**Hand-over after the customer visit: outdoor delivery cart**

The customer is a specialist maker of site vehicles who sells through regional dealers. Campuses and factory sites want a driverless four-wheeled cart for parcels. A member of staff teaches it a route by remote control; it then repeats the route and stops for obstacles. Volume is 150 a year.

**Load**
- 80 kg payload, in a dry, locked space that takes a crate of 400 x 300 x 180 mm
- Loading edge no higher than 700 mm

**Size**
- Through an 850 mm gate; no longer than 1,150 mm
- Empty mass up to 130 kg
- Turns round inside a 4.2 m circle
- 70 mm ground clearance when laden

**Duty**
- 1.4 m/s, 12 km on a charge
- 1 in 8 ramps, driven and parked on, laden
- Paving and gravel, with all four wheels on the ground over a 20 mm lip
- Rain and wheel spray, all year
- 48 V supply, continuous draw up to 900 W

**Safety**
- Stops within 1 m from full speed on level paving
- No single broken wire or loose plug in the stop circuit may leave it able to drive
- A dead cart can be freed and pushed by hand

**Must fit**
- Two satellite antennas, 180 mm across, 5/8-11 UNC thread, TNC lead, at least 700 mm apart with open sky
- A laser scanner on the front, four M4 screws at 40 x 24 mm
- Dealers also fit their own bodies in place of the parcel box. These use M6 slot nuts for 8 mm slots, in two rows 380 mm apart, and load the cart with up to 1,000 N.

**Dealers**
- They have hand tools and no lift. The battery must come out without taking the body off.

---

**What the routes ask of the cart**

1. **Load cases.** I work at the limits: 130 kg empty plus 80 kg is 210 kg. On 1 in 8 the slope pulls 210 x 9.81 x 0.124 = 255 N, and 3% rolling drag adds 62 N. On 300 mm tyres that is 317 x 0.15 = 48 N m to climb and 38 N m to stay parked. The payload sits slightly behind the middle, so the rear wheels carry about 1,150 N and the front ones 910 N.

**Turning without scrubbing**

2. **Steered front wheels.** Skid steering needs no linkage. With wheelbase and track both 590 mm, though, turning on the spot slides each tyre at 45° and takes about 0.7 x 210 x 9.81 x 0.71 = 1,020 N of drive, or 153 N m. That is over three times the climb.

3. **One servo, one crank, two tie rods.** The knuckle arms lean inward, so 20° at the crank gives 30° at the inner wheel and 22° at the outer; ideal geometry wants 21°. The bumper's corner then sweeps a 3.65 m circle. Standing on dry paving, each wheel resists with about 0.7 x 456 N x 45 mm = 14 N m. At full lock the linkage multiplies the two by 3.0 in sum, so the crank needs 43 N m. The 200 W servo with its 50:1 reducer gives 28 rated and 45 peak.

**Drive and brake in one rear axle**

4. **One motor and a differential.** Two hub motors would need two drivers and two brakes, and a fault in one would pull the cart sideways. A locked axle would scrub: at full lock the outer rear wheel's path is 1.6 times as long as the inner one's. The 650 W motor gives 2.07 N m x 29.9 x 0.96 = 59 N m at the axle, and 3,000 rpm becomes 100 rpm, or 1.57 m/s.

5. **Gears and shafts.** Two spur stages, 17:95 and 17:91, are in 16MnCr5. At the 150 N m peak the final mesh carries 150/0.0569 = 2,640 N. Over an 18 mm face at module 1.25 that is about 390 MPa at the tooth root. The flanks govern, with about 1,360 MPa in peaks and 850 at the rated 59 N m, where case-hardened teeth endure some 1,500. Each half shaft then takes 75 N m. Even the 12 mm circle between its driving flats sees only 221 MPa, where hardened 42CrMo4 yields at about 430 in shear.

6. **Brake on the motor shaft.** A spring-applied 5 N m brake becomes 150 N m at the wheels, four times the parking load. A cable from a twist-lock knob on the left tail wall releases it.

**Keeping four wheels down**

7. **Springs.** On a rigid chassis a 20 mm lip would lift a wheel, and an open differential would then spin it. A rocking front beam would cure that, but leave all roll support to the rear. I use double wishbones in front, and behind them a rigid axle on two trailing arms. On the empty cart, a 20 mm lip moves one front wheel 7 mm up and the other 13 mm down, because the springs are softer in rebound. The lighter wheel keeps about 190 - 155 = 35 N of sprung load. The payload sinks the nose 7 mm and the tail about 9 of roughly 25.

**A hull that is also the electrics' housing**

8. **Folded steel bay.** A tube frame alone would leave the electrics, though sealed, in the wheels' spray. Instead, 1.9 mm sheet forms a bay between the axles, closed by the deck above and a panel on each side. The 200 x 450 x 88 mm battery lies flat on rails, with the drivers' shelf above. Both slide out sideways under the deck's sill.

**Body, deck and lid**

9. **Slotted rails.** Two aluminium extrusions, 380 mm apart and flush with the deck, take the slot nuts. They lie on the frame tubes, so the deck sheet need not carry the body's weight.

10. **The roof is the lid.** A door for a 180 mm crate in a 221 mm wall would leave strips of about 20 mm. So the roof hinges on the right and locks in three places. Two 100 N gas springs act 81 mm from the pin: 16 N m at their extended force and more when pushed in, against an estimated 16 N m of lid. The antennas stand on it, 790 mm apart. The box's rear left corner is cut back and leaves open deck.

**Stopping and wiring**

11. **Stop circuit.** The stop button opens two channels of a safety relay. That relay alone feeds contactor, brake and both drivers' torque-off inputs. The brake lever's switch and the charge socket's pilot contact form a second loop, closed to run.

12. **Leads.** Each lead that enters the bay or the box from outside has its own bore in a grommet. Box and lamps plug in, so box and deck lift off. The antenna leads cross to the hinged side and hang in loops there.

**Making 150 a year**

- *Hull, deck, box, covers:* laser-cut and folded sheet, welded and powder coated. No tooling; the shapes keep to flat facets and straight bends.
- *Frame:* sawn 25.4 mm square tube; threads are cut in jigs after welding.
- *Gear case, wishbones:* milled 6061-T6. The bearing seats of each case half are cut in one clamping.
- *Hubs, shafts, gears:* turned; gears hobbed, hardened, then ground on their seats or in their bores.
- *Rims:* spun halves, bolted together around the tyre.
- *Deck rails:* one extruded section, sawn and drilled.
- *Wheel covers and stripes:* moulded in ASA and TPE, 600 and 2,400 a year. The screw wells have 0.8° draft.
- *Bought:* motor, servo, brake, battery, drivers, dampers, tyres, bearings, bevel gears, locks, gas springs, sensors.

**Assembly and service**

1. Weld, drill and coat the hull; fit the rear bumper and tail cover.
2. Build the rear axle on the bench and hang it in the hull.
3. Fit the steering gear, then the front suspension. The nose cover follows, because the pivot bolts enter from the front.
4. Slide in battery and shelf, close the bay, fit the wheels.
5. Slide the slot nuts into the rails and screw the rails down; fit the deck, shimming its skirt by 0 to 6 mm.
6. Bolt on the box, fit hinges and tray, rivet on the roof.

To change the battery, remove both bay panels (eight screws), four battery screws and the leads.

**Check against the brief**

| Target | Verdict |
|---|---|
| 80 kg; crate | Crate met: the narrow part of the load space is 587 x 385 x 218 mm; 80 kg to be load tested |
| Edge 700 mm | Met: 618 at its highest |
| Gate 850, length 1,150 | Met: 754 and 1,010 |
| 130 kg | Estimated at 100 to 115; to be weighed |
| Circle 4.2 m | Met: 3.65 |
| Clearance 70 mm | 82 under the gear case before the tyres squash; to be measured |
| 1.4 m/s | Met: 1.57 |
| 1 in 8 | Driving met: 48 of 59 N m, given grip of about 0.33 when it backs up the ramp. Parking missed: 38 of 150 N m, but one rear wheel on ice loses the hold; to be tested like that, laden, with the front brakes |
| 20 mm lip | Just met by calculation when empty; to be tested |
| 12 km | About 24 on the flat (864 Wh at 36 Wh/km), less what the front brakes will draw; to be tested |
| 48 V, 900 W | About 890 at the motor's full rating (motor 765, steering 45, electronics 80), too close for front brakes, as the rear one alone takes 20. The ramp needs only 765 x 48/59 = 622 for the motor, which leaves about 150 for them; to be tested |
| Stop in 1 m | About 0.6 at 0.5 grip, plus the brake's delay; to be tested |
| Repeats a route, stops for obstacles | Not shown: the scanner sees one plane, about 460 mm up. Lower obstacles need a further sensor, and the software is to be tested |
| Single wiring fault | To be tested, plug by plug; the stop contacts are closed to run |
| Push by hand | The knob frees the rear brake, but not yet the front ones to come; the pushing force is to be tested |
| Rain and spray | To be tested |
| Antennas, scanner, slots | Met: antennas 790 apart, with only the thin whip above them; M4 at 40 x 24; slots 8.2 wide, 380 apart. Adding nuts stays open |
| 1,000 N body | To be load tested; the rails lie on the frame |
| Battery out, body on | Met: its top is at 201, the sill at 280 |

**Weak spots, of which I accept only the brushed edges**

- Only the rear wheels brake, through an open differential. One of them on ice loses most of the hold. On a ramp the cart could then roll into someone, so this one can't stay: before release the front wheels need spring-applied brakes too, in the stop circuit and freed by hand. The model doesn't have them yet. Whether they fit is still to be checked: only 12 mm lie between front hub and knuckle, and kingpins further in would overload the servo.
- Steering at a standstill at full lock has almost no reserve. Nose down on the ramp, with about 540 N on each front wheel, it needs 51 N m of the 45. The cart needs a stronger servo, or software that steers only while it rolls.
- Slot nuts enter only at the rails' ends, under the deck, and the rail screws' heads trap them. To add nuts, a dealer must lift off the deck and take out the screws in the way. Either the slots get openings to drop nuts in, or the customer must tell us where his bodies need them.
- Long skirt and tail-wall edges are brushed by hand.
- The wheel covers' mould is not costed at this volume; it needs a quote before release.

design.py (build123d, millimetres) builds the pieces and their assembly, and ends with product, the parts list, where each made piece names the folder of its shop programs. Its other words: bodies: what moves as one, the first standing still; joins: how the copies of a body hold; joints: a tree, each at 0 in the pose drawn; stops: copies that meet at the end of a range; loops: pins that close a linkage; couples: gears, screws, belts and cables; rolls: how it runs on the floor; springs: their two ends; cables: drawn only; order: each copy with the way it comes from, and how far; show: about six seconds of the product at work; along: threaded on before the wire is fixed; slings: cloth or cord fast to two bodies; carries: the load of its use; yearly: how many are made in a year; spec: the ratings, loads, sizes and flows of such a product; drives: what moves each axis; tools: tool points with their payload. Part 1 of 6:

FILE: design.py
"""Outdoor delivery cart: rear drive through a differential, Ackermann steering in front, L-shaped box. The nose is at -x, the cart's left at -y."""
from functools import cache
from math import acos, asin, atan, atan2, cos, degrees, hypot, pi, radians, sin, sqrt, tan

from build123d import *


# ---------------------------------------------------------------- stock and threads
SKIN_T, BOX_T, HULL_T, ROOF_T, PLATE_T, LUG_T, EAR_T, ARM_T = 1.52, 1.9, 1.9, 2.28, 3.04, 4.76, 6.35, 9.53
SEAM = 0.4  # gap of a folded corner, which is welded shut and dressed
PITCH = {3: 0.5, 4: 0.7, 5: 0.8, 6: 1, 8: 1.25, 10: 1.5, 12: 1.75}
CLEAR = {3: 3.4, 4: 4.5, 5: 5.5, 6: 6.6, 8: 9, 10: 11}
TAP_DRILL = {3: 2.5, 4: 3.3, 5: 4.2, 6: 5, 8: 6.8, 10: 8.5}
CLINCH_HOLE, RIVET_NUT_HOLE = 6.4, 7  # self-clinching nut and blind rivet nut, M5
LEAD_IN, TIGHT, SLIDE = 0.5, 0.01, 0.01  # TIGHT: what a k6 shaft or an M7 bore has over a bearing's ring; SLIDE: the play of a ring in an H7 bore
SIDES = (-1, 1)

# ---------------------------------------------------------------- wheels: z runs outward from the tyre's middle
AXLE_X, AXLE_Z, WHEEL_Y = 295, 150, 295
TYRE_W, TREAD_DEPTH, TREAD_PITCHES = 110, 4, 30
RIM_R, RIM_LIP_R, RIM_W, RIM_BEND, RIM_BORE = 101.5, 116, 46, 5, 52.2  # 8 inch split rim
RIM_BOLT_R, WHEEL_BOLT_R, VALVE_Z, VALVE_HOLE = 85, 40, 22, 8.3
FLAP_W, FLAP_CROWN, FLAP_T = 72, 52, 4  # the flap keeps the inner tube off the groove between the rim's halves and off the valve's hole
CAP_FACE = [(0, 49), (92, 58), (116, 50), (118, RIM_W + 1.6)]  # the wheel cover's dish, ridge and rim
CAP_WALL, WELL_D, WELL_DRAFT = 2.5, 12, 0.8
WELL_ROOT, WELL_MOUTH = CAP_WALL / 2, 2  # radii where a screw well meets the dish: behind it, and under the stripe
PEGS_R, PEG_D, BARB_D, BARB_Z = (56, 100), 4, 5, 51.8
STRIPE_FROM, STRIPE_TO, STRIPE_W, STRIPE_H = 31, 116, 22, 3
RED_STRIPE_AT = (267, 90, 150, 90)  # front left, front right, rear left, rear right
HUB_FACE, HUB_BACK, HUB_END, HUB_D, HUB_PILOT = -PLATE_T, -11, 25, 100, 52
B6001, B6002, B6005, B6203, B6204 = (12, 28, 8), (15, 32, 9), (25, 47, 12), (17, 40, 12), (20, 47, 14)  # bore, outside, width
FRONT_HUB = [(HUB_BACK, HUB_FACE, HUB_D), (HUB_FACE, HUB_END, HUB_PILOT)]
FRONT_HUB_BORE = [(HUB_BACK, HUB_BACK + 12, 40 - TIGHT), (HUB_BACK + 12, HUB_END - 12, 35), (HUB_END - 12, HUB_END, 40 - TIGHT)]  # two 6203, M7
HUB_SPACER, HUB_SPACER_BORE = [(0, HUB_END - HUB_BACK - 24, 23)], [(0, HUB_END - HUB_BACK - 24, 17.2)]
REAR_BEARING_Z, REAR_HUB_END, HUB_NUT_Z, SHAFT_END = -35, 21.5, 27.5, 43
REAR_HUB = [(-21, -15, 28), (-15, HUB_BACK, 36), (HUB_BACK, HUB_FACE, HUB_D), (HUB_FACE, 5, HUB_PILOT), (5, REAR_HUB_END, 36)]
REAR_HUB_BORE = [(-21, REAR_HUB_END, 20)]  # H7, keyway 6 to DIN 6885

# ---------------------------------------------------------------- deck
DECK_Z, BEVEL_Z, DECK_X, DECK_Y = 385, 365, 472, 350
SWEEP_Y, SWEEP_X = 228, 458  # the corners sweep back from here to there
TOP_X, TOP_Y = 447, 328
SKIRT_Z, SKIRT_END_Z, ARCH_Z, SILL_Z = 315, 324, 337, 290
ARCH_X = (403, 350, 235, 143)
SILL_X, SILL_DROP, SILL_IN = 123, 10, 4
NOTCH_Y, NOTCH_DROP = (112, 70), 12  # the skirt's tongue, and the covers' notch that takes it
SKIRT_SCREW_Z, SKIRT_WELL = 353, 16  # each screw sits on its pad, in a hole of the skirt
SHIM_T, SHIM_W, SHIM_DROP = PLATE_T, 24, 22  # between pad and cross tube; picked from 0 to 6 at fitting, it takes up what the two weldments stray
LAMP_Y, LAMP_Z, LAMP_W, LAMP_H, LAMP_SCREWS = 287, 339, 94, 36, 60
LAMP_PLUG_L, LAMP_SOCKET = 10, (8, 7, 10, 32)  # a lamp's M8 plug, IEC 61076-2-104, and the socket on its lead (thread, reach, diameter, length), which a hand reaches from the wheel arch
RAIL_Y, RAIL_L, RAIL_W, RAIL_LIP_W, RAIL_LIP_T = 190, 868, 42, 64, 4.5
TAPE_W, TAPE_T, TAPE_GAP, RAIL_TAPE_Y = 6, 3, 2, 25.5  # foam tape, squeezed by a third
SLOT_W, SLOT_ROOM, SLOT_LIP, SLOT_FLOOR = 8.2, 17, 3, 7  # slot 8 for M6 slot nuts
RAIL_SCREWS_X, RAIL_ACCESS, RIVET_NUT_HEAD = (-340, -115, 115, 340), 9.5, 0.6
HARNESS_AT = (-240, -72)
STOP_X, STOP_L, STOP_TOP, STOP_H, STOP_W, STOP_SCREWS = 250, 104, 40, 24, 34, 84

TUBE, TUBE_WALL, FRAME_Z = 25.4, 1.6, 367
FRAME_LOW = FRAME_Z - TUBE
CROSS_X = 385
CROSS_END = DECK_Y - SKIN_T - LUG_T - SHIM_T - EAR_T
CABLE_TIES_Y, LAMP_LEAD = (-222, -105, -45, 222), 3
FLOOR_Z, BAY_X, BAY_WALL_Y, BAY_Y, BAY_CORNER = 105, 112, 268, 300, 29
BAY_TOP = 382  # walls and panels reach up to the deck and keep the wheels' spray out
BAY_SCREW_Y, BAY_SCREW_Z, BAY_TAB_Y = 256, (130, 310), 244
GROMMET_Y, GROMMET_Z, GROMMET_HOLE = 75, 316, 30
BAY_RAIL_W, BAY_RAIL_L, BAY_RAIL_SCREW, BATTERY_RAIL_X = 19.05, 500, 240, 65
SHELF_Z = 210  # with a bay panel off, battery and shelf slide out sideways, and all that stands on the shelf passes under the deck's sill
AERIAL_Y, AERIAL_Z, AERIAL_THREAD, AERIAL_L, AERIAL_DEEP = 228, 270, 12, 32, 10  # the remote control's two aerials stand outside the bay, in opposite wheel wells
LEDGE_X = BAY_X - HULL_T - BAY_RAIL_W / 2
TUNNEL_Y, TUNNEL_TOP, TAIL_Y, END_X = 95, 275, 185, 450
TIE_WINDOW = (-217, 158, 48, 44)  # x, z, length, height
AXLE_NOTCH_W, AXLE_NOTCH_RISE, AXLE_WAY = 52, 32, (0.6, -0.8)  # the rear axle comes in from below and behind
TAIL_WINDOW, TAIL_FLANGE = (200, 180, 308), 24  # width, from z, to z; the flange stiffens the plate, which carries the bumper
END_WINDOWS = {"nose": (135, 250, 50, 60), "tail": (146, 236, 48, 100)}  # y, z, width, height
RELEASE_AT, RELEASE_THREAD, RELEASE_GUIDE, RELEASE_PULL = (425, 300), 12, 40, 24  # the brake's release knob, on the left tail wall

# ---------------------------------------------------------------- nose and tail covers, bumpers
CREASE, COVER_TOP, COVER_FOOT = (482, 192, 268), (469, 160, 321), (467, 165, 150)
COVER_FLARE, COVER_BACK = 0.42, END_X + PLATE_T + 0.6
FOOT_NOTCH_Y, FOOT_NOTCH_RISE = (68, 46), 7
COVER_SCREWS = [(114, 304), (140, 166)]
POCKET_W, POCKET_Z, POCKET_X = 200, (166, 254), 458
BUTTON_Z, BUTTON_Y = 288, 78
SOCKETS_AT, CHARGE_AT, CHARGE_SCREWS = [(-58, 236), (-22, 236), (14, 236)], (0, 202), 42
DISPLAY_AT, DISPLAY_CUT, KEY_AT = (64, 236), (38, 18), (76, 203)
BUMPER, BUMPER_WALL, BUMPER_X, BUMPER_Z = 31.75, 1.6, 505, 122
BUMPER_STRAIGHT, BUMPER_R, BUMPER_SWEEP, BUMPER_TIP, BUMPER_POST_Y = 500, 200, 18, 58, 155
BUMPER_POST = [(0, BUMPER_X - BUMPER - END_X, 25)]
BRACE_Z, BRACE_LEG = 137, 72
STEP_Y, STEP_X, STEP_RISE = 165, (451, 485), 8

# ---------------------------------------------------------------- box and roof
BOX_X, BOX_Y, BOX_STEP_X, RECESS_Y, LIP_W, HINGE_LIP_W = 425, 325, 30, -80, 17, 24
OVERHANG, EAVE_OVERHANG = 25, 22
ROOF_X, ROOF_Y, ROOF_STEP_X, ROOF_RECESS_Y = BOX_X + OVERHANG, BOX_Y + EAVE_OVERHANG, BOX_STEP_X + OVERHANG, RECESS_Y - EAVE_OVERHANG
ROOF_Z, EAVE_Z, ROOF_LOW, RIDGE_Y = 628, 615, 600, 165
LID_GAP, FOAM_T, FOAM_W, HINGE_FOAM_W = 8, 12, 20, 10  # the roof is the box's lid: its hinges and locks hold it so far over the walls, with its foam squeezed by a third
ROOF_SLOPE = atan((ROOF_Z - EAVE_Z) / (ROOF_Y - RIDGE_Y))
CAP_D, CAP_INSET = 22, (25, 30)  # round white heads near the roof's corners: capped rivets over the hinges, and locks
CAP_X, CAP_Y = BOX_X - CAP_INSET[0], BOX_Y - CAP_INSET[1]
REAR_LOCK_X = 340  # clear of the antenna's foot
HINGE_SPOTS, LOCK_SPOTS = [(s * CAP_X, CAP_Y) for s in SIDES], [(-CAP_X, -CAP_Y), (BOX_STEP_X - CAP_INSET[0], -CAP_Y), (REAR_LOCK_X, RECESS_Y + CAP_INSET[1])]
HINGE_W, HINGE_T, HINGE_PIN, HINGE_LEAF, HINGE_STRAP = 38, 2, 4, 35, 125  # the knuckles lie under the right eave
HINGE_REACH, HINGE_TIP, HINGE_SCREWS = 41, 112, [(s * 11, -19.5) for s in SIDES]  # from the pin: the capped rivet, a flush one beyond the strut's lug, and the fixed leaf's two screws
ROOF_RIVET, ROOF_RIVET_HEAD, RIVET_PLAY = 6.4, (13.4, 2.7), 0.1  # the roof is riveted to its hinges, so that the locked box has nothing to undo from outside
FLUSH_RIVET, FLUSH_RIVET_HEAD, FLUSH_RIVET_ANGLE = 4, 6.8, 90
LOCK_D, LOCK_FLATS, LOCK_L, LOCK_PLUG = 19, 16, 12, 13
CAM_FLAT, CAM_FOOT, CAM_T, CAM_RAMP = (25, 5), (32, 23), 2, 5.5  # length and width of the cam's back and of its rim
# the lid's two gas springs, as sold
GAS_SPRING_L = 245  # length extended, between the balls' middles
GAS_SPRING_STROKE = 90  # stroke
GAS_SPRING_ROD = 6  # rod diameter
GAS_SPRING_TUBE = 15  # tube diameter
GAS_SPRING_BODY = 120  # tube length
GAS_SPRING_BALL = 8  # ball diameter
GAS_SPRING_RISE = 9  # ball's middle above the bracket
GAS_SPRING_HEAD = 13  # socket's outer diameter
GAS_SPRING_SHANK = 8  # socket's shank diameter
GAS_SPRING_END = 16  # ball's middle to the shank's end
GAS_SPRING_TH = 6  # stud's thread
GAS_SPRING_TL = 10  # length of the stud's thread
GAS_SPRING_HEX = 8  # across the stud's flats
EYELET_T, EYELET_REACH, LANYARD_D = 0.8, 18, 2  # a lanyard beside each is the open lid's stop
STRUT_X, STRUT_TOP, STRUT_FOOT = CAP_X - 16, (-80, -14), (270, 435)  # the brackets' face; the upper stud from the hinge's pin; y and z of the lower one
BULKHEAD_X, BULKHEAD_TOP, BULKHEAD_FLANGE = -220, 590, 16  # the electronics lie ahead of it, the load behind
BOX_PLUG_AT, BOX_PLUG_L, BOX_PLUG_DEEP, BOX_SOCKET = (40, 465), 13, 14, (12, 9, 15, 44)  # y and z; the chassis's lead ends here, and its socket passes the hole in floor and deck
LOAD_AT = (65, 60)  # the middle of the load space's floor
TRUNKING_H, TRUNKING_WALL, SIDE_TRUNKING, REAR_TRUNKING = 25, 1.2, 16, 30
CLIP_DROP, CLIP_SPOTS = 17, ([(x, 0) for x in (200, 0, -200)], [(-297, y) for y in (100, 235)])  # the antennas' leads run under the roof to its hinged side
BOX_SCREWS = [(-390, -RAIL_Y), (-20, -RAIL_Y), (-390, RAIL_Y), (-20, RAIL_Y), (390, RAIL_Y)]
ANTENNA_X, LEAD_X, WHIP_X, ROOF_GROMMET, WALL_GROMMET = 395, 302, 231, 12, 20
POST_D, POST_L, POST_SPIGOT, POST_THREAD, UNC_D, UNC_PITCH = 22.225, 89, 16, 20, 15.875, 2.309  # 5/8-11 UNC, the survey antenna's thread
POST = [(-8, 0, POST_SPIGOT - 0.1), (0, POST_L, POST_D), (POST_L, POST_L + 18, UNC_D)]
FOOT_R, FOOT_H = 52, 20
FOOT = [(FOOT_R - LEAD_IN, 0), (FOOT_R, LEAD_IN), (FOOT_R, 7), (24, 9), (13, FOOT_H)]
FOOT_BORE = [(CLEAR[8] / 2, 0), (CLEAR[8] / 2, FOOT_H - 9), (POST_SPIGOT / 2, FOOT_H - 9), (POST_SPIGOT / 2, FOOT_H - LEAD_IN), (POST_SPIGOT / 2 + LEAD_IN, FOOT_H)]
DISH_D, DISH_RIM, DISH_H, TNC_R = 180, 38, 68, 54
SCANNER_Z, SCANNER_SCREWS, SCANNER_LEAD = 507, (40, 24), (72, 510)
SWITCH_BOX_AT, SWITCH_BOX_SCREWS = (-6, 468), (84, 108)
TRAY_AT, TRAY_SIZE, TRAY_MOUNTS, BUFFER_H, BUFFER_THREAD, BUFFER_SHIM = (-338, 0), (160, 340), (136, 316), 20, 6, 1
TRAY_Z = DECK_Z + BOX_T + BUFFER_SHIM + BUFFER_H

# ---------------------------------------------------------------- front suspension and steering
KINGPIN_Y, BALL_Z, PIVOT_Y = 260, 45, 115
WISHBONE_L, WISHBONE_T, WISHBONE_W, WISHBONE_GAP, WISHBONE_EYE = KINGPIN_Y - PIVOT_Y, 19.05, 84, 52, 75
WISHBONE_NECK, WISHBONE_NECK_W = 110, 36
BUSH_BORE, BUSH_D, BUSH_L, BUSH_RIM, BUSH_FLANGE, EAR_R = 12, 14, 12, 20, 1, 12
EAR_GAP, OUTER_GAP, INNER_GAP = (BUSH_FLANGE + play for play in (0.3, 0.5, 1.5))  # end play at the welded ears: wishbones; rear axle, which the outer two guide
PIVOT_TUBE_D, PIVOT_TUBE_BORE, PIVOT_TUBE_EDGE, PIVOT_HOLE = BUSH_BORE - 0.04, 8.2, 0.3, 8.3  # an M8 bolt clamps each tube between its ears, and the bushes turn on it
FRONT_SPAN = WISHBONE_W + 2 * EAR_GAP
BALL_D, BALL_W, BALL_RING_D, BALL_RING_W = 19.05, 14, 26, 10.5  # spherical plain bearing ISO 12240-1 K 10
BALL_SEAT, BALL_SHOULDER = BALL_RING_D - 0.04, 23  # S7
KNUCKLE_D, KNUCKLE_FLATS, KNUCKLE_H = 31.75, 24, 2 * BALL_Z - BALL_W
STUB_BACK = KINGPIN_Y - WHEEL_Y - KNUCKLE_FLATS / 2
STUB_AXLE, STUB_FLATS = [(STUB_BACK - 5, STUB_BACK, 23), (STUB_BACK, HUB_END - 1, 17 - TIGHT), (HUB_END - 1, SHAFT_END, 12)], 19
ARM_X, ARM_IN, CRANK_X, CRANK_Y, CRANK_T, STEER = 68, 20, 82, 18, 12.7, 20  # 20 degrees at the crank give 30 at the inner wheel and 22 at the outer
TIE_SPACER = 2  # lifts each rod end off its lever, so that it can tilt through the whole bump
ARM_DROP = 8  # the linkage lies so far under the axle, which keeps the tie rods' bolts below the upper wishbones at any lock and bump
LEVER_TOP = AXLE_Z - ARM_DROP + ARM_T / 2
TIE_Z = LEVER_TOP + TIE_SPACER + BALL_W / 2
TIE_SPAN = hypot(CRANK_X - ARM_X, KINGPIN_Y - ARM_IN - CRANK_Y)
TIE_ROD_D, TIE_ROD_L, TIE_THREAD = 15.875, 160, 22
SERVO_PLATE_Z, SERVO_PLATE_X, SERVO_PCD, SERVO_PILOT = 155, 44, 70, 50  # 60 flange
SERVO_LEDGE_Y, SERVO_LEDGE_SCREW = TUNNEL_Y - PLATE_T - BAY_RAIL_W / 2, 30
OUTPUT_SHAFT, OUTPUT_KEY, OUTPUT_THREAD = [(-36, -6, 14), (-6, 19.9, 17)], (5, 25, -21), 12.5  # 14 x 30 with a key and an M5 centre hole
CRANK_W, CRANK_HUB_X, CRANK_HUB_L, CRANK_SLIT, PINCH_X = 36, (-24, 18), 30.5, 1.5, -14
CRANK_RISE = SERVO_PLATE_Z + LUG_T + OUTPUT_SHAFT[0][1] - LEVER_TOP  # from the crank's arm up to the shaft's shoulder
CRANK_STOP = Vector(44, (CRANK_W + 8) / 2).rotate(Axis.Z, STEER + 1)  # the stop screws meet the crank 1 degree beyond its range, while the rest of the linkage has 3 of room at any bump
FRONT_DAMPER, REAR_DAMPER = (153, 7, 13, 6), (191, 19, 31, 4.5)  # eye to eye under the empty cart, stroke out, stroke in, spring wire
DAMPER_EYE_W, CLEVIS_GAP, DAMPER_HOLE, GUSSET_REACH = 16, 16.5, 8.3, 52
SPRING_FROM, SPRING_BELOW_EYE, SPRING_D = 28, 37, 38
FRONT_COILS, REAR_COILS = (3.3, 4.7), (7.5, 6)  # close-wound coils, which lie shut under the empty cart, and open ones
DAMPER_BUSH = 14
DAMPER_SLEEVE_D = DAMPER_BUSH - 0.04  # the sleeve fills the wishbone's fork and takes the bolt's whole preload; the damper's lower eye turns on it
DAMPER_SPACER = [(0, (WISHBONE_GAP - DAMPER_EYE_W) / 2 - 0.1, 18)]  # two float on the sleeve and keep the eye in its middle
DAMPER_SPACER_BORE = [(*DAMPER_SPACER[0][:2], DAMPER_BUSH + 0.2)]
FRONT_EYE = (PIVOT_Y + WISHBONE_EYE, AXLE_Z - BALL_Z)  # y, z
FRONT_TOP = (TUNNEL_Y + GUSSET_REACH, FRONT_EYE[1] + sqrt(FRONT_DAMPER[0] ** 2 - (FRONT_EYE[0] - TUNNEL_Y - GUSSET_REACH) ** 2))

# ---------------------------------------------------------------- rear axle (the case's x runs along the gear train, its z to the cart's right)
SWING_X, SWING_Z, TRAIL_Y, SLEEVE_L = 140, 135, 140, 36
REAR_EYE = (AXLE_X + 41, AXLE_Z - 12)  # x, z
REAR_TOP = (CROSS_X, REAR_EYE[1] + sqrt(REAR_DAMPER[0] ** 2 - (CROSS_X - REAR_EYE[0]) ** 2))
PIVOT_SLEEVE, REAR_SPAN = [(-SLEEVE_L / 2, SLEEVE_L / 2, 22)], SLEEVE_L + OUTER_GAP + INNER_GAP
TRAIN_RISE, BACKLASH = 30, 0.08
FIRST_M, FINAL_M, PINION_TEETH, FIRST_TEETH, FINAL_TEETH = 1, 1.25, 17, 95, 91
RATIO = FIRST_TEETH * FINAL_TEETH / PINION_TEETH**2  # 29.9
COUNTER_X = FINAL_M * (FINAL_TEETH + PINION_TEETH) / 2
INPUT_X = COUNTER_X + FIRST_M * (FIRST_TEETH + PINION_TEETH) / 2
CASE_LEFT, CASE_SPLIT, CASE_RIGHT, CASE_WALL = -75, -14, 47, 18
INNER_LEFT, INNER_RIGHT, CASE_H = CASE_LEFT + CASE_WALL, CASE_RIGHT - CASE_WALL, CASE_SPLIT - CASE_LEFT
CASE_R, CASE_NOSE_R, CASE_ROOMS = 67, 54, [(0, 61), (COUNTER_X, 51.5), (INPUT_X, 46)]
LOBE_AT, LOBE_R = 69, 8
CASE_LOBES = [(LOBE_AT * cos(radians(a)), LOBE_AT * sin(radians(a))) for a in (85, 150, 210, 275)]
CASE_SCREWS, CASE_DOWELS = CASE_LOBES + [(100, -48), (100, 48)], [(44, -55), (44, 55)]
CASE_COUNTERBORE, CASE_THREAD, DOWEL_DEPTH, UNIT_THREAD, END_FLOAT = 21, 17, 11, 11, 0.3
FLANGE_PILOT, FLANGE_T, FLANGE_BOLT_R, FLANGE_THREAD, FLANGE_CLOCK = 40, 10, 34, 12, 45 - TRAIN_RISE
CASE_DOWEL, DOWEL_SLOT = 6, 7  # the right half takes one dowel in a hole, and the other in a slot that points at the first
FLANGE_DOWEL = 8  # clocks each axle tube, and with it its trailing arms, to the case
FLANGE_DOWEL_SEAT, FLANGE_SLOT = FLANGE_DOWEL - 0.02, (FLANGE_DOWEL + 1, FLANGE_DOWEL + 0.04)  # it is pressed into the flange, and enters a slot of the case that points at the pilot
MOTOR_PCD, MOTOR_PILOT, MOTOR_L, BRAKE_PCD, BRAKE_L = 90, 70, 108, 72, 42
LEVER_R, LEVER_T, LEVER_AT, LEVER_SWING, LEVER_ANCHOR = 55, 5, -12, 25, 33  # the brake's release lever
FIRST_FACE, FINAL_FACE = (-55, -43), (-41, -23)
INPUT_TEETH, COUNTER_TEETH = (FIRST_FACE[0] - 1, FIRST_FACE[1] + 1), (FIRST_FACE[1], FINAL_FACE[1] + 2)
INPUT_SHAFT = [(-100, CASE_LEFT - 1, 11), (CASE_LEFT - 1, INNER_LEFT, 12 + TIGHT), (INNER_LEFT, INPUT_TEETH[0], 14.4), (*INPUT_TEETH, FIRST_M * (PINION_TEETH + 2)),
               (INPUT_TEETH[1], 6, 14.4), (6, INNER_RIGHT, 29), (INNER_RIGHT, INNER_RIGHT + 12, 25 + TIGHT)]
INPUT_END, INPUT_KEYWAY, SOCKET_D = INPUT_SHAFT[-1][1], 21, 14.02  # 14 F7, ground with the bearing seats once it is hard: the motor's 14 shaft and its 5 key slide in
KEYWAY_RELIEF = (INPUT_END - INPUT_KEYWAY - 4, 4, 19.2)  # from, width, diameter: slotting tool and grinding wheel run out into it
INPUT_SOCKET = [(12, KEYWAY_RELIEF[0], 13), (KEYWAY_RELIEF[0], INPUT_END, SOCKET_D)]
COUNTERSHAFT = [(INNER_LEFT - 9, COUNTER_TEETH[0], 15 + TIGHT), (*COUNTER_TEETH, FINAL_M * (PINION_TEETH + 2)), (COUNTER_TEETH[1], INNER_RIGHT, 18), (INNER_RIGHT, INNER_RIGHT + 9, 15 + TIGHT)]
FIRST_WHEEL, FIRST_WHEEL_BORE = [(INNER_LEFT, FIRST_FACE[0], 19), (*FIRST_FACE, FIRST_M * (FIRST_TEETH + 2))], [(INNER_LEFT, FIRST_FACE[1], 15)]  # its collar meets the 6002's inner ring, and is open at the keyway
BEVEL_M, SIDE_TEETH, SPIDER_TEETH, SIDE_BACK, CAGE_BORE, CAGE_BOLT_R, CROSS_PIN = 2.5, 18, 10, 20, 54, 39, 10
SIDE_HUB, SIDE_END, SIDE_WASHER, SPIDER_WASHER, WASHER_T = 24, 27, 42, 20, 1.5  # all four bevel gears run on bronze thrust washers
SPIDER_SEATS, SEAT_CORNER, SEAT_END = (55, 30), 5, 10.5  # two flat seats in the cage's bore: across them, and their width
SIDE_FLOOR = SIDE_BACK + WASHER_T + 0.1
FINAL_GEAR = [(INNER_LEFT - 12, INNER_LEFT, 25 + TIGHT), (INNER_LEFT, FINAL_FACE[0], 31), (*FINAL_FACE, FINAL_M * (FINAL_TEETH + 2)), (FINAL_FACE[1], -SIDE_BACK - 0.1, CAGE_BORE - 0.04)]
FINAL_GEAR_BORE = [(INNER_LEFT - 12, -SIDE_END - 0.5, 17.2), (-SIDE_END - 0.5, -SIDE_FLOOR, SIDE_HUB + 0.1), (-SIDE_FLOOR, -SIDE_BACK - 0.1, SIDE_WASHER + 1)]
CAGE = [(FINAL_FACE[1], FINAL_FACE[1] + 8, 92), (FINAL_FACE[1] + 8, INNER_RIGHT - 2, 70), (INNER_RIGHT - 2, INNER_RIGHT, 31), (INNER_RIGHT, INNER_RIGHT + 12, 25 + TIGHT)]
CAGE_GROOVE = (-2.65 / 2, 2.65 / 2, 67)  # DIN 471: the circlip lies over both ends of the cross pin
CAGE_ROOM = [(FINAL_FACE[1], SIDE_FLOOR, CAGE_BORE), (SIDE_FLOOR, SIDE_END + 0.5, SIDE_HUB + 0.1), (SIDE_END + 0.5, INNER_RIGHT + 12, 17.2)]
AXLE_TUBE_D, AXLE_TUBE_WALL, TUBE_SPIGOT = 38.1, 3.1, 31.7
TUBE_FLANGE = [(-5, 0, FLANGE_PILOT - 0.04), (0, FLANGE_T, 84), (FLANGE_T, FLANGE_T + 4, TUBE_SPIGOT)]
TUBE_FLANGE_BORE = [(-5, 2, 30), (2, FLANGE_T + 4, 22)]  # 30 H8 for the shaft seal
CUP_BACK, CIRCLIP_Z, CIRCLIP_GROOVE = -52, REAR_BEARING_Z + 14, (49.5, 2)
BEARING_CUP = [(CUP_BACK - 4, CUP_BACK, TUBE_SPIGOT), (CUP_BACK, -16, 56)]
BEARING_CUP_BORE = [(CUP_BACK - 4, REAR_BEARING_Z - 2, 27), (REAR_BEARING_Z - 2, REAR_BEARING_Z, 41), (REAR_BEARING_Z, -16, 47)]  # 47 H7 for a 6204
SHAFT_BAR, SHAFT_FLATS, SHAFT_INNER = 25.4, 12, 7 - WHEEL_Y
HALF_SHAFT = [(SHAFT_INNER, SHAFT_INNER + 86, 17), (SHAFT_INNER + 86, REAR_BEARING_Z, SHAFT_BAR), (REAR_BEARING_Z, REAR_BEARING_Z + 13, 20 + TIGHT), (REAR_BEARING_Z + 13, REAR_HUB_END - 1, 20 - TIGHT),
              (REAR_HUB_END - 1, SHAFT_END, 12)]
SHAFT_FLAT_L = SIDE_END - 7
HUB_KEY, WHEEL_KEY, BRAKE_KEY = (6, 32, 3), (5, 12, -49.5), (4, 14, -90)  # width, length, middle along the shaft

# ---------------------------------------------------------------- electrics (x, y of the middle, then the size)
BATTERY, BATTERY_SOCKET_Z = (200, 450, 88), 50
BATTERY_Z, SHELF_TOP, SHELF_SIZE = FLOOR_Z + HULL_T + EAR_T, SHELF_Z + LUG_T, (214, 500)
TRACTION, STEERING, CONTACTOR = (48, 135, 84, 150, 30), (-55, 60, 66, 110, 30), (52, 0, 44, 56, 40)
FUSES, CONVERTER, RECEIVER = (-58, 192, 60, 80, 30), (52, -120, 72, 110, 32), (52, -220, 46, 28, 14)
SAFETY, DIODE = (-48, -208, 84, 44, 34), (0, 28, 30, 30, 16)
COMPUTER, RTK, ATTITUDE, RADIO = (-338, -62, 110, 160, 52), (-382, 84, 64, 100, 28), (-279, 56, 40, 40, 22), (-322, 112, 48, 64, 24)
SHELF_UNITS, TRAY_UNITS, UNIT_EAR = (TRACTION, STEERING, CONTACTOR, FUSES, CONVERTER, RECEIVER, SAFETY, DIODE), (COMPUTER, RTK, ATTITUDE, RADIO), 3
PORTS = {TRACTION: {"plus": (-23, -40), "minus": (-23, 30), "CAN in": (-23, -10), "CAN out": (10, 40), "torque off": (-23, -25), "U": (-2, -67), "V": (22, -60), "W": (-2, -53), "encoder": (10, -68)},
         STEERING: {"plus": (20, -30), "minus": (20, 40), "CAN in": (-18, -45), "CAN out": (20, 25), "torque off in": (5, -45), "torque off out": (20, 8), "phases": (0, 20), "encoder": (-15, 10)},
         CONTACTOR: {"in": (-12, 0), "traction": (10, 16), "steering": (-10, -16), "coil": (10, -14)},
         FUSES: {"plus": (-18, 28), "minus": (18, 28), "charger": (18, -10), "traction minus": (18, 8), "steering minus": (18, -28), "main": (0, -10), "converter": (-18, -28)},
         CONVERTER: {"48 V": (26, 5), "24 V": (-20, -37)}, RECEIVER: {"S.BUS": (0, 0), "aerial 1": (-14, 0), "aerial 2": (14, 0)},
         SAFETY: {"board": (-30, 8), "torque off": (-2, 8), "stop button": (26, 8)}, DIODE: {"in": (9, -7), "out": (0, 7)},
         COMPUTER: {"24 V and CAN": (42, 20), "USB 1": (-40, 60), "USB 2": (42, 60), "USB 3": (16, 60), "Ethernet": (-15, 60)},
         RTK: {"USB": (0, -35), "antenna 1": (-15, 35), "antenna 2": (15, 35)}, ATTITUDE: {"USB": (0, 0)}, RADIO: {"USB": (0, -15), "antenna": (0, 15)}}
PORT_D, PORT_BORE, PORT_H = 10, 8.4, 5
BOARD_AT, BOARD_SIZE, BOARD_HOLES, BOARD_T, BOARD_LIFT = (-48, -92), (80, 130), (70, 120), 1.6, 10
PLUG_X = 30
BOARD_PLUGS = {"supply": (PLUG_X, -42), "contactor": (PLUG_X, -20), "brake": (PLUG_X, 0), "panel": (PLUG_X, 20), "drives": (PLUG_X, 42),
               "relay": (-PLUG_X, -42), "tail lamps": (-PLUG_X, -20), "head lamps": (-PLUG_X, 0), "box": (-PLUG_X, 20), "receiver": (-PLUG_X, 42)}
BOARD_LEADS = {"supply": [5], "contactor": [4], "brake": [4], "panel": [5], "drives": [4], "relay": [4], "tail lamps": 2 * [LAMP_LEAD], "head lamps": 2 * [LAMP_LEAD], "receiver": [3], "box": [7]}
HOOD, HOOD_LIFT, ENTRY_SLOT, LEAD_PITCH = (96, 146), 20, (12, 100), 5  # the board's sealed cover

UP, DOWN = (Align.CENTER, Align.CENTER, Align.MIN), (Align.CENTER, Align.CENTER, Align.MAX)


# ================================================================ features that many pieces share
def ring_of(r, count, start=0, centre=(0, 0)):
    return [(centre[0] + r * cos(radians(start + 360 * k / count)), centre[1] + r * sin(radians(start + 360 * k / count))) for k in range(count)]


def grid_of(size, centre=(0, 0)):
    return [(centre[0] + a * size[0] / 2, centre[1] + b * size[1] / 2) for a in SIDES for b in SIDES]


def both_ways(half):
    """A symmetric outline from the half that lies at a positive first coordinate."""
    return [*half, *[(-p[0], *p[1:]) for p in reversed(half)]]


def facing(at, way):
    """The place at a point whose z points that way."""
    return Location(Plane(at, z_dir=way))


def contour(steps, inside=False):
    """Radius and z along steps (from, to, diameter), with a lead-in on each edge that stands out."""
    out, sign = [], -1 if inside else 1
    for k, (low, high, d) in enumerate(steps):
        drops = [sign * (d - steps[j][2]) / 2 if 0 <= j < len(steps) else 9 for j in (k - 1, k + 1)]
        a, b = (min(LEAD_IN, drop / 2, (high - low) / 3) if drop > 0 else 0 for drop in drops)
        out += [(d / 2 - sign * a, low)] * (a > 0) + [(d / 2, low + a), (d / 2, high - b)] + [(d / 2 - sign * b, high)] * (b > 0)
    return out


def half_section(points):
    """A half section to revolve about z."""
    with BuildSketch(Plane.XZ) as half:
        with BuildLine():
            Polyline(*points, close=True)
        make_face()
    return half.sketch


def stepped(steps, bore=None):
    """The half section of a turned piece."""
    return half_section(contour(steps) + (contour(bore, True)[::-1] if bore else [(0, steps[-1][1]), (0, steps[0][0])]))


def outline(points, plane=Plane.XY, r=0):
    with BuildSketch(plane) as shape:
        with BuildLine():
            Polyline(*points, close=True)
        make_face()
        if r:
            fillet(shape.vertices(), r)
    return shape.sketch


def blind(d, depth, pilot=None):
    """A drilled hole down from z = 0, with the drill's point; if tapped, the pilot goes three pitches deeper."""
    r, end = (pilot / 2, depth + 3 * PITCH[d]) if pilot else (d / 2, depth)
    with BuildPart() as hole:
        revolve(half_section([(0, 0), (d / 2, 0), *[(d / 2, -depth), (r, -depth)] * bool(pilot), (r, -end), (0, -end - r * tan(radians(20)))]), Axis.Z)
    return hole.part


def tapped(d, depth):
    return blind(d, depth, TAP_DRILL[d])


def key_seat(shaft_d, width, length, middle):
    """The pocket of a parallel key in a shaft along z, open to +x."""
    with BuildPart() as seat:
        with BuildSketch(Plane.YZ.offset(shaft_d / 2 - 0.6 * width)):
            with Locations((0, middle)):
                SlotOverall(length, width, rotation=90)
        extrude(amount=width)
    return seat.part


def keyway_to(bore, width):
    return bore / 2 + 0.4 * width + 0.3


def keyway(bore, width, low, high):
    with BuildPart() as way:
        with Locations((0, 0, low)):
            Box(keyway_to(bore, width), width, high - low, align=(Align.MIN, Align.CENTER, Align.MIN))
    return way.part


def folded(facets, t, beside=()):
    """Folded sheet from the sharp-cornered outlines of its outside, with an inside radius of t. The first facet runs anticlockwise seen from outside;
    each later one is bent from the first that it shares an edge with. Other shared edges are seams, as are those with the facets beside it, which belong to another piece."""
    rings = [[Vector(p) for p in facet] for facet in (*facets, *beside)]
    sides = lambda ring: list(zip(ring, ring[1:] + ring[:1]))

    def shared(one, other):
        for i, (a, b) in enumerate(sides(one)):
            way = (b - a).normalized()
            for m, ends in enumerate(sides(other)):
                along = [(p - a).dot(way) for p in ends]
                if all((p - a).cross(way).length < 1e-3 for p in ends) and min(max(along), (b - a).length) - max(min(along), 0) > 1:
                    return i, m, way, along[1] > along[0]

    parent = {k: next(j for j in range(k) if shared(rings[j], rings[k])) for k in range(1, len(rings))}
    for k, j in parent.items():
        if shared(rings[j], rings[k])[3]:
            rings[k].reverse()
    normals = [sum((a.cross(b) for a, b in sides(ring)), Vector()).normalized() for ring in rings]
    back, bends = [[0] * len(ring) for ring in rings], []
    for k in parent:
        for j in range(k):
            if edge := shared(rings[j], rings[k]):
                i, m, way, _ = edge
                turn, convex = radians(normals[j].get_angle(normals[k])), normals[j].cross(normals[k]).dot(way) > 0
                if k >= len(facets):
                    back[j][i] = t * tan(turn / 2)
                elif parent[k] == j:
                    back[j][i] = back[k][m] = (t + t * convex) * tan(turn / 2)
                    bends.append((j, i, k, m, way, turn, convex))
                elif abs(turn - pi / 2) < 0.01:
                    back[k][m] = t + SEAM
                else:
                    back[j][i] = back[k][m] = t * tan(turn / 2) + SEAM / 2
    flats = []
    for ring, normal, insets in zip(rings[:len(facets)], normals, back):
        lines = [(a + normal.cross(way := (b - a).normalized()) * inset, way) for (a, b), inset in zip(sides(ring), insets)]
        flats.append([p + u * ((q - p).cross(v).dot(normal) / u.cross(v).dot(normal)) for (p, u), (q, v) in zip(lines[-1:] + lines[:-1], lines)])
    solids = [Solid.extrude(Face(Wire.make_polygon(flat)), -normal * t) for flat, normal in zip(flats, normals)]
    bent = {(j, i) for j, i, *_ in bends}
    for j, i, k, m, way, turn, convex in bends:
        a, b = sides(flats[j])[i]
        along = sorted((p - a).dot(way) for p in sides(flats[k])[m])
        relief = [t * ((j, (i + step) % len(rings[j])) in bent) for step in SIDES]
        p, q = a + way * max(along[0], relief[0]), a + way * min(along[1], (b - a).length - relief[1])
        root = Face(Wire.make_polygon([p, q, q - normals[j] * t, p - normals[j] * t]))
        solids.append(Solid.revolve(root, degrees(turn), Axis(p - normals[j] * 2 * t, way) if convex else Axis(p + normals[j] * t, -way)))
    return solids[0].fuse(*solids[1:]).clean() if bends else solids[0]


def strip(points, width):
    """The facets of a strip along x that is bent through points (y, z); the outside is above when y rises."""
    return [[(-width / 2, *a), (width / 2, *a), (width / 2, *b), (-width / 2, *b)] for a, b in zip(points, points[1:])]


def half_tooth(module, teeth, r, backlash):
    """Half the angle that a 20 degree involute tooth takes at radius r."""
    involute = lambda a: tan(a) - a
    pitch_r = module * teeth / 2
    return (pi * module / 2 - backlash) / (2 * pitch_r) + involute(radians(20)) - involute(acos(min(1, pitch_r * cos(radians(20)) / r)))


def toothed(flank, teeth, z):
    """A toothed outline at height z from one flank, given as (radius, half angle) from root to tip."""
    edges = []
    for k in range(teeth):
        rise, fall, onward = ([Vector(r * cos(2 * pi * n / teeth + s * a), r * sin(2 * pi * n / teeth + s * a), z) for r, a in flank] for n, s in ((k, -1), (k, 1), (k + 1, -1)))
        edges += [Edge.make_line(*rise[:2]), Edge.make_three_point_arc(*rise[1:]), Edge.make_line(rise[3], fall[3]),
                  Edge.make_three_point_arc(*fall[:0:-1]), Edge.make_line(fall[1], fall[0]), Edge.make_line(fall[0], onward[0])]
    return Wire(edges)


def tooth_gaps(module, teeth, low, high):
    """What the hob takes out of a spur gear's blank."""
    pitch_r = module * teeth / 2
    root, tip = pitch_r - 1.25 * module, pitch_r + module + 0.02
    foot = max(pitch_r * cos(radians(20)), root + 0.25 * module)
    flank = [(r, half_tooth(module, teeth, r, BACKLASH)) for r in (root, foot, (2 * foot + tip) / 3, tip)]
    return Solid.extrude(Face(Wire.make_circle(tip + 1, Plane.XY.offset(low)), [toothed(flank, teeth, low)]), (0, 0, high - low))


def bevel_teeth(teeth, mate, addendum):
    """Straight bevel teeth about z, with the apex at the origin, and the half section of their blank from toe to heel."""
    cone, reach, toe = atan(teeth / mate), BEVEL_M * hypot(teeth, mate) / 2, 0.69
    spur, back_r = teeth / cos(cone), reach * tan(cone)
    root, tip = back_r - (2 - addendum) * BEVEL_M, back_r + addendum * BEVEL_M
    foot = max(back_r * cos(radians(20)), root + 0.5)
    lean = lambda r: cone + atan((r - back_r) / reach)
    flank = [(tan(lean(r)), half_tooth(BEVEL_M, spur, r, 0.2) / cos(cone)) for r in (root, foot, (2 * foot + tip) / 3, tip)]
    heel = lambda r: (r * cos(cone), reach * cos(cone) - (r - back_r) * sin(cone))
    blank = [tuple(toe * v for v in heel(r)) for r in (root - 1, tip + 0.1)] + [heel(tip + 0.1), heel(root - 1)]
    return Solid.make_loft([toothed([(slope * z, a) for slope, a in flank], teeth, z) for z in (4, 30)], ruled=True), blank


# ================================================================ hull and frame: one weldment
def make_bay_half():
    floor = [(x, y, FLOOR_Z) for y, x in both_ways([(BAY_WALL_Y, BAY_X), (BAY_WALL_Y + BAY_CORNER, BAY_X - BAY_CORNER), (BAY_WALL_Y + BAY_CORNER, 0)])][::-1]
    wall = [(BAY_X, y, z) for y, z in both_ways([(BAY_WALL_Y, FLOOR_Z), (BAY_WALL_Y, BAY_TOP)])]
    with BuildPart() as half:
        add(folded([floor, wall], HULL_T))
        with BuildSketch(Plane.YZ):
            for z, width in ((FRAME_LOW, TUBE + 1), (FRAME_Z - 0.5, RAIL_W + 3), (DECK_Z - SKIN_T - RAIL_LIP_T - 0.5, RAIL_LIP_W + 3)):  # close notches for side tube and deck rail
                with Locations((-RAIL_Y, z), (RAIL_Y, z)):
                    Rectangle(width, BAY_TOP - FRAME_LOW, align=(Align.CENTER, Align.MIN))
        extrude(amount=BAY_X, mode=Mode.SUBTRACT)
        with Locations(*[facing((0, s * GROMMET_Y, GROMMET_Z), (1, 0, 0)) for s in SIDES]):
            Hole(GROMMET_HOLE / 2)
        with Locations(*[facing((0, s * BAY_SCREW_Y, z), (1, 0, 0)) for s in SIDES for z in BAY_SCREW_Z]):
            Hole(CLINCH_HOLE / 2)
        with Locations(facing((0, AERIAL_Y, AERIAL_Z), (1, 0, 0))):
            Hole(AERIAL_THREAD / 2 + 0.2)
    return half.part


def make_nose_tunnel():
    length = END_X - PLATE_T - BAY_X
    floor, left, right = (strip(pair, length)[0] for pair in ([(TUNNEL_Y, FLOOR_Z), (-TUNNEL_Y, FLOOR_Z)], *[[(s * TUNNEL_Y, FLOOR_Z), (s * TUNNEL_Y, TUNNEL_TOP)] for s in SIDES]))
    with BuildPart() as tunnel:
        with Locations((-BAY_X - length / 2, 0, 0)):
            add(folded([floor, left, right], PLATE_T))
        with BuildSketch(Plane.XZ):
            with Locations(TIE_WINDOW[:2]):
                RectangleRounded(*TIE_WINDOW[2:], 8)
        extrude(amount=TUNNEL_Y, both=True, mode=Mode.SUBTRACT)
        with Locations(*[(*p, FLOOR_Z) for p in ring_of(SERVO_PCD / 2, 4, 45, (-AXLE_X, 0))]):
            Hole(10 / 2)  # drains, under the servo's screws
    return tunnel.part


def make_nose_wall():  # ties the tunnel to the frame
    with BuildPart() as wall:
        with BuildSketch():
            with Locations((-BAY_X, TUNNEL_TOP)):
                Rectangle(END_X - PLATE_T - BAY_X, FRAME_LOW - TUNNEL_TOP, align=(Align.MAX, Align.MIN))
        extrude(amount=HULL_T)
    return wall.part


def make_tail_wall():
    with BuildPart() as wall:
        with BuildSketch() as side:
            with Locations((BAY_X, FLOOR_Z)):
                Rectangle(END_X - PLATE_T - BAY_X, FRAME_LOW - FLOOR_Z, align=Align.MIN)
            for run in (Vector(-6, AXLE_NOTCH_RISE), Vector(0, -100), 100 * Vector(AXLE_WAY)):
                SlotCenterPoint(Vector(AXLE_X, AXLE_Z) + run / 2, Vector(AXLE_X, AXLE_Z) + run, AXLE_NOTCH_W, mode=Mode.SUBTRACT)
            fillet(side.vertices().group_by(Axis.Y)[0].sort_by(Axis.X)[1:3], 6)
            with Locations((SWING_X, SWING_Z), REAR_EYE):
                Circle(10, mode=Mode.SUBTRACT)  # pivot bolt and damper bolt go through here
            with Locations(RELEASE_AT):
                Circle(RELEASE_THREAD / 2 + 0.2, mode=Mode.SUBTRACT)
        extrude(amount=HULL_T)
    return wall.part


def end_plate_holes(end):
    y, z, width, height = END_WINDOWS[end]
    with BuildSketch() as holes:
        with Locations((-y, z), (y, z)):
            RectangleRounded(width, height, 8)
        with Locations(*both_ways(COVER_SCREWS)):
            Circle(CLEAR[5] / 2)
        with Locations(*both_ways([(BUMPER_POST_Y, BUMPER_Z)])):
            Circle(CLEAR[8] / 2)
    return holes.sketch


def cover_back(corner):
    """Where a corner of a cover's face comes to lie at its back: y, z."""
    return corner[1] + COVER_FLARE * (corner[0] - COVER_BACK), corner[2]


def make_nose_plate():
    with BuildPart() as plate:
        with BuildSketch():
            add(outline(both_ways([(BUMPER_POST_Y + 17, FLOOR_Z), *[(y - 4, z) for y, z in map(cover_back, (COVER_FOOT, CREASE, COVER_TOP))]]), r=6))
            add(end_plate_holes("nose"), mode=Mode.SUBTRACT)
            with Locations((0, 225)):
                RectangleRounded(140, 130, 12, mode=Mode.SUBTRACT)
            with Locations(*grid_of((2 * PIVOT_Y, 2 * BALL_Z), (0, AXLE_Z))):
                Circle(8, mode=Mode.SUBTRACT)  # the pivot bolts and their driver go through here
        extrude(amount=PLATE_T)
    return plate.part


def make_bumper_brace():  # takes a knock from the nose plate's wing to the tunnel
    with BuildPart() as brace:
        extrude(outline([(0, 0), (BRACE_LEG, 0), (BRACE_LEG, 6), (6, BRACE_LEG), (0, BRACE_LEG)]), amount=PLATE_T / 2, both=True)
    return brace.part


def make_tail_plate():
    face = [(y, z, PLATE_T) for y, z in both_ways([(TAIL_Y + 4, FLOOR_Z), (TAIL_Y + 4, FRAME_LOW)])]
    flange = [(y, FLOOR_Z, x) for y, x in both_ways([(TAIL_Y - HULL_T - 1, PLATE_T), (TAIL_Y - HULL_T - 1, PLATE_T - TAIL_FLANGE)])]
    with BuildPart() as plate:
        add(folded([face, flange], PLATE_T))
        with BuildSketch():
            add(end_plate_holes("tail"))
            with Locations((0, (TAIL_WINDOW[1] + TAIL_WINDOW[2]) / 2)):
                RectangleRounded(TAIL_WINDOW[0], TAIL_WINDOW[2] - TAIL_WINDOW[1], 8)
        extrude(amount=PLATE_T, mode=Mode.SUBTRACT)
    return plate.part


def square_tube(size, wall, plane):
    with BuildSketch(plane) as tube:
        RectangleRounded(size, size, 2 * wall)
        RectangleRounded(size - 2 * wall, size - 2 * wall, wall, mode=Mode.SUBTRACT)
    return tube.sketch


def make_cross_tube():
    with BuildPart() as tube:
        extrude(square_tube(TUBE, TUBE_WALL, Plane.XZ), amount=CROSS_END, both=True)
    return tube.part

def make_side_tube():
    with BuildPart() as tube:
        extrude(square_tube(TUBE, TUBE_WALL, Plane.YZ.offset(TUBE / 2)), amount=CROSS_X - TUBE)
        with Locations(*[(x, 0, TUBE / 2) for x in RAIL_SCREWS_X if x > 0]):
            Hole(RIVET_NUT_HOLE / 2, 2 * TUBE_WALL)
    return tube.part


def make_tube_cap():
    with BuildPart() as cap:
        with BuildSketch():
            with Locations((0, FRAME_Z - TUBE / 2 - SKIRT_SCREW_Z)):
                RectangleRounded(24, 24, 2)
            Circle(6 / 2, mode=Mode.SUBTRACT)
        extrude(amount=EAR_T)
    return cap.part


def ledge(length, screw, size):
    with BuildPart() as bar:
        Box(BAY_RAIL_W, length, EAR_T, align=DOWN)
        with Locations((0, -screw), (0, screw)):
            Hole(size / 2)
    return bar.part


def make_bay_rail():
    return ledge(BAY_RAIL_L, BAY_RAIL_SCREW, 5)


def make_servo_ledge():
    return ledge(2 * SERVO_PLATE_X, SERVO_LEDGE_SCREW, 6)


def make_wishbone_ear():
    with BuildPart() as ear:
        with BuildSketch():
            with Locations((TUNNEL_Y - PIVOT_Y, 0)):
                Rectangle(12, 2 * BALL_Z, align=(Align.MIN, Align.CENTER))
            with Locations((0, -BALL_Z), (0, BALL_Z)):
                Rectangle(PIVOT_Y - TUNNEL_Y, 2 * EAR_R, align=(Align.MAX, Align.CENTER))
                Circle(EAR_R)
                Circle(PIVOT_HOLE / 2, mode=Mode.SUBTRACT)
        extrude(amount=EAR_T / 2, both=True)
    return ear.part


def lug(reach, half_foot, r):
    """The outline of a lug about the origin, standing on x = -reach."""
    lean = atan(half_foot / reach) - asin(r / hypot(reach, half_foot))
    with BuildSketch() as shape:
        Polygon((-reach, -half_foot), (r * sin(lean), -r * cos(lean)), (r * sin(lean), r * cos(lean)), (-reach, half_foot), align=None)
        Circle(r)
    return shape.sketch


def make_damper_gusset():  # takes a front damper's thrust to the tunnel's wall and up to the side tube
    top, tube = FRAME_LOW - FRONT_TOP[1], RAIL_Y + 9 - FRONT_TOP[0]
    with BuildPart() as gusset:
        with BuildSketch() as side:
            Polygon((-GUSSET_REACH, -22), (10, -13.5), (tube, top - 10), (tube, top), (-GUSSET_REACH, top), align=None)
            fillet(side.vertices().sort_by_distance((0, 0, 0))[0], 12)
            add(outline([(14 - GUSSET_REACH, 16), (6, 20), (tube - 20, top - 14), (14 - GUSSET_REACH, top - 14)], r=8), mode=Mode.SUBTRACT)
            Circle(DAMPER_HOLE / 2, mode=Mode.SUBTRACT)
        extrude(amount=LUG_T / 2, both=True)
    return gusset.part


def make_damper_lug():  # hangs under the rear cross tube
    with BuildPart() as plate:
        extrude(lug(FRAME_LOW - REAR_TOP[1], 12, 12), amount=LUG_T / 2, both=True)
        Hole(DAMPER_HOLE / 2)
    return plate.part


def make_axle_ear():  # its foot runs up the bay's wall as a rib, from the floor's bend to the shelf's rail
    foot = FLOOR_Z + 2 * HULL_T
    with BuildPart() as ear:
        with BuildSketch():
            add(lug(SWING_X - BAY_X, 22, EAR_R))
            with Locations((BAY_X - SWING_X, foot - SWING_Z)):
                Rectangle(10, SHELF_Z - foot, align=Align.MIN)
            Circle(PIVOT_HOLE / 2, mode=Mode.SUBTRACT)
        extrude(amount=EAR_T / 2, both=True)
    return ear.part


def make_bay_panel():
    x, y = BAY_X + SKIN_T, BAY_Y - BAY_CORNER
    plan = [[(BAY_CORNER - x, BAY_Y), (x - BAY_CORNER, BAY_Y)]] + [[(s * a, b) for a, b in pair] for s in SIDES for pair in ([(x - BAY_CORNER, BAY_Y), (x, y)], [(x, y), (x, BAY_TAB_Y)])]
    with BuildPart() as panel:
        add(folded([[(*a, FLOOR_Z), (*a, BAY_TOP), (*b, BAY_TOP), (*b, FLOOR_Z)] for a, b in plan], SKIN_T))
        with Locations(*[facing((0, BAY_SCREW_Y, z), (1, 0, 0)) for z in BAY_SCREW_Z]):
            Hole(CLEAR[5] / 2)
        with Locations((0, BAY_Y, FRAME_LOW - 1)):
            Box(TUBE + 2, 4 * SKIN_T, 2 * TUBE, align=UP, mode=Mode.SUBTRACT)  # passes the middle cross tube
    return panel.part


# ================================================================ bumpers and end covers, drawn for the tail
def make_bumper():
    with BuildPart() as bumper:
        with BuildLine() as path:
            Line((0, -BUMPER_STRAIGHT / 2), (0, BUMPER_STRAIGHT / 2))
            for s in SIDES:
                CenterArc((-BUMPER_R, s * BUMPER_STRAIGHT / 2), BUMPER_R, 0, s * BUMPER_SWEEP)
                Line(bumper_tip(s, 0).position, bumper_tip(s).position)
        sweep(square_tube(BUMPER, BUMPER_WALL, Plane(bumper_tip(-1))), path.wire())
    return bumper.part


def bumper_tip(s, run=BUMPER_TIP):
    a = radians(BUMPER_SWEEP)
    way = Vector(-sin(a), s * cos(a))
    return Location(Plane(Vector(BUMPER_R * (cos(a) - 1), s * (BUMPER_STRAIGHT / 2 + BUMPER_R * sin(a))) + way * run, (0, 0, 1), way))


def make_bumper_post():
    with BuildPart() as post:
        revolve(stepped(BUMPER_POST), Axis.Z)
        Hole(8 / 2)
    return post.part


def make_bumper_step():
    half = [(STEP_Y, HULL_T), (FOOT_NOTCH_Y[0], HULL_T), (FOOT_NOTCH_Y[1], HULL_T + STEP_RISE)]
    with BuildPart() as step:
        add(folded(strip(both_ways(half)[::-1], STEP_X[1] - STEP_X[0]), HULL_T))
    return step.part


def on_cover(y, z):
    """The point of a cover's face, above or below its crease."""
    x, _, end = COVER_TOP if z > CREASE[2] else COVER_FOOT
    return CREASE[0] + (x - CREASE[0]) * (z - CREASE[2]) / (end - CREASE[2]), y, z


def on_brow(y):
    """A place on the tail cover's upper face."""
    return Location(Plane(on_cover(y, BUTTON_Z), (0, 1, 0), (COVER_TOP[2] - CREASE[2], 0, CREASE[0] - COVER_TOP[0])))


def in_pocket(y, z):
    return Location(Plane((POCKET_X, y, z), (0, 1, 0), (1, 0, 0)))


def make_nose_cover():
    foot, top = COVER_FOOT[2], COVER_TOP[2]
    lower = both_ways([(FOOT_NOTCH_Y[1], foot + FOOT_NOTCH_RISE), (FOOT_NOTCH_Y[0], foot), COVER_FOOT[1:], CREASE[1:]])
    upper = both_ways([CREASE[1:], COVER_TOP[1:], (NOTCH_Y[0], top), (NOTCH_Y[1], top - NOTCH_DROP)])
    cheeks = [[(x, s * y, z) for x, y, z in (CREASE, end, (COVER_BACK, *cover_back(end)), (COVER_BACK, *cover_back(CREASE)))] for end in (COVER_FOOT, COVER_TOP) for s in SIDES]
    with BuildPart() as cover:
        add(folded([[on_cover(*p) for p in lower], [on_cover(*p) for p in upper], *cheeks], SKIN_T))
    return cover.part


def make_tail_cover():
    low, high = (Vector(on_cover(0, z)) for z in POCKET_Z)
    with BuildPart() as cover:
        add(make_nose_cover())
        with BuildSketch(Plane((low + high) / 2, (0, 1, 0), Vector(0, 1, 0).cross(high - low))):
            RectangleRounded(POCKET_W, (high - low).length, 3)
        extrude(amount=2 * SKIN_T, both=True, mode=Mode.SUBTRACT)
        with Locations(on_brow(0)):
            Hole(22.3 / 2, 2 * SKIN_T)  # IEC 60947-5-1 panel hole
        with Locations(on_brow(-BUTTON_Y), on_brow(BUTTON_Y)):
            Hole(22.2 / 2, 2 * SKIN_T)
    return cover.part
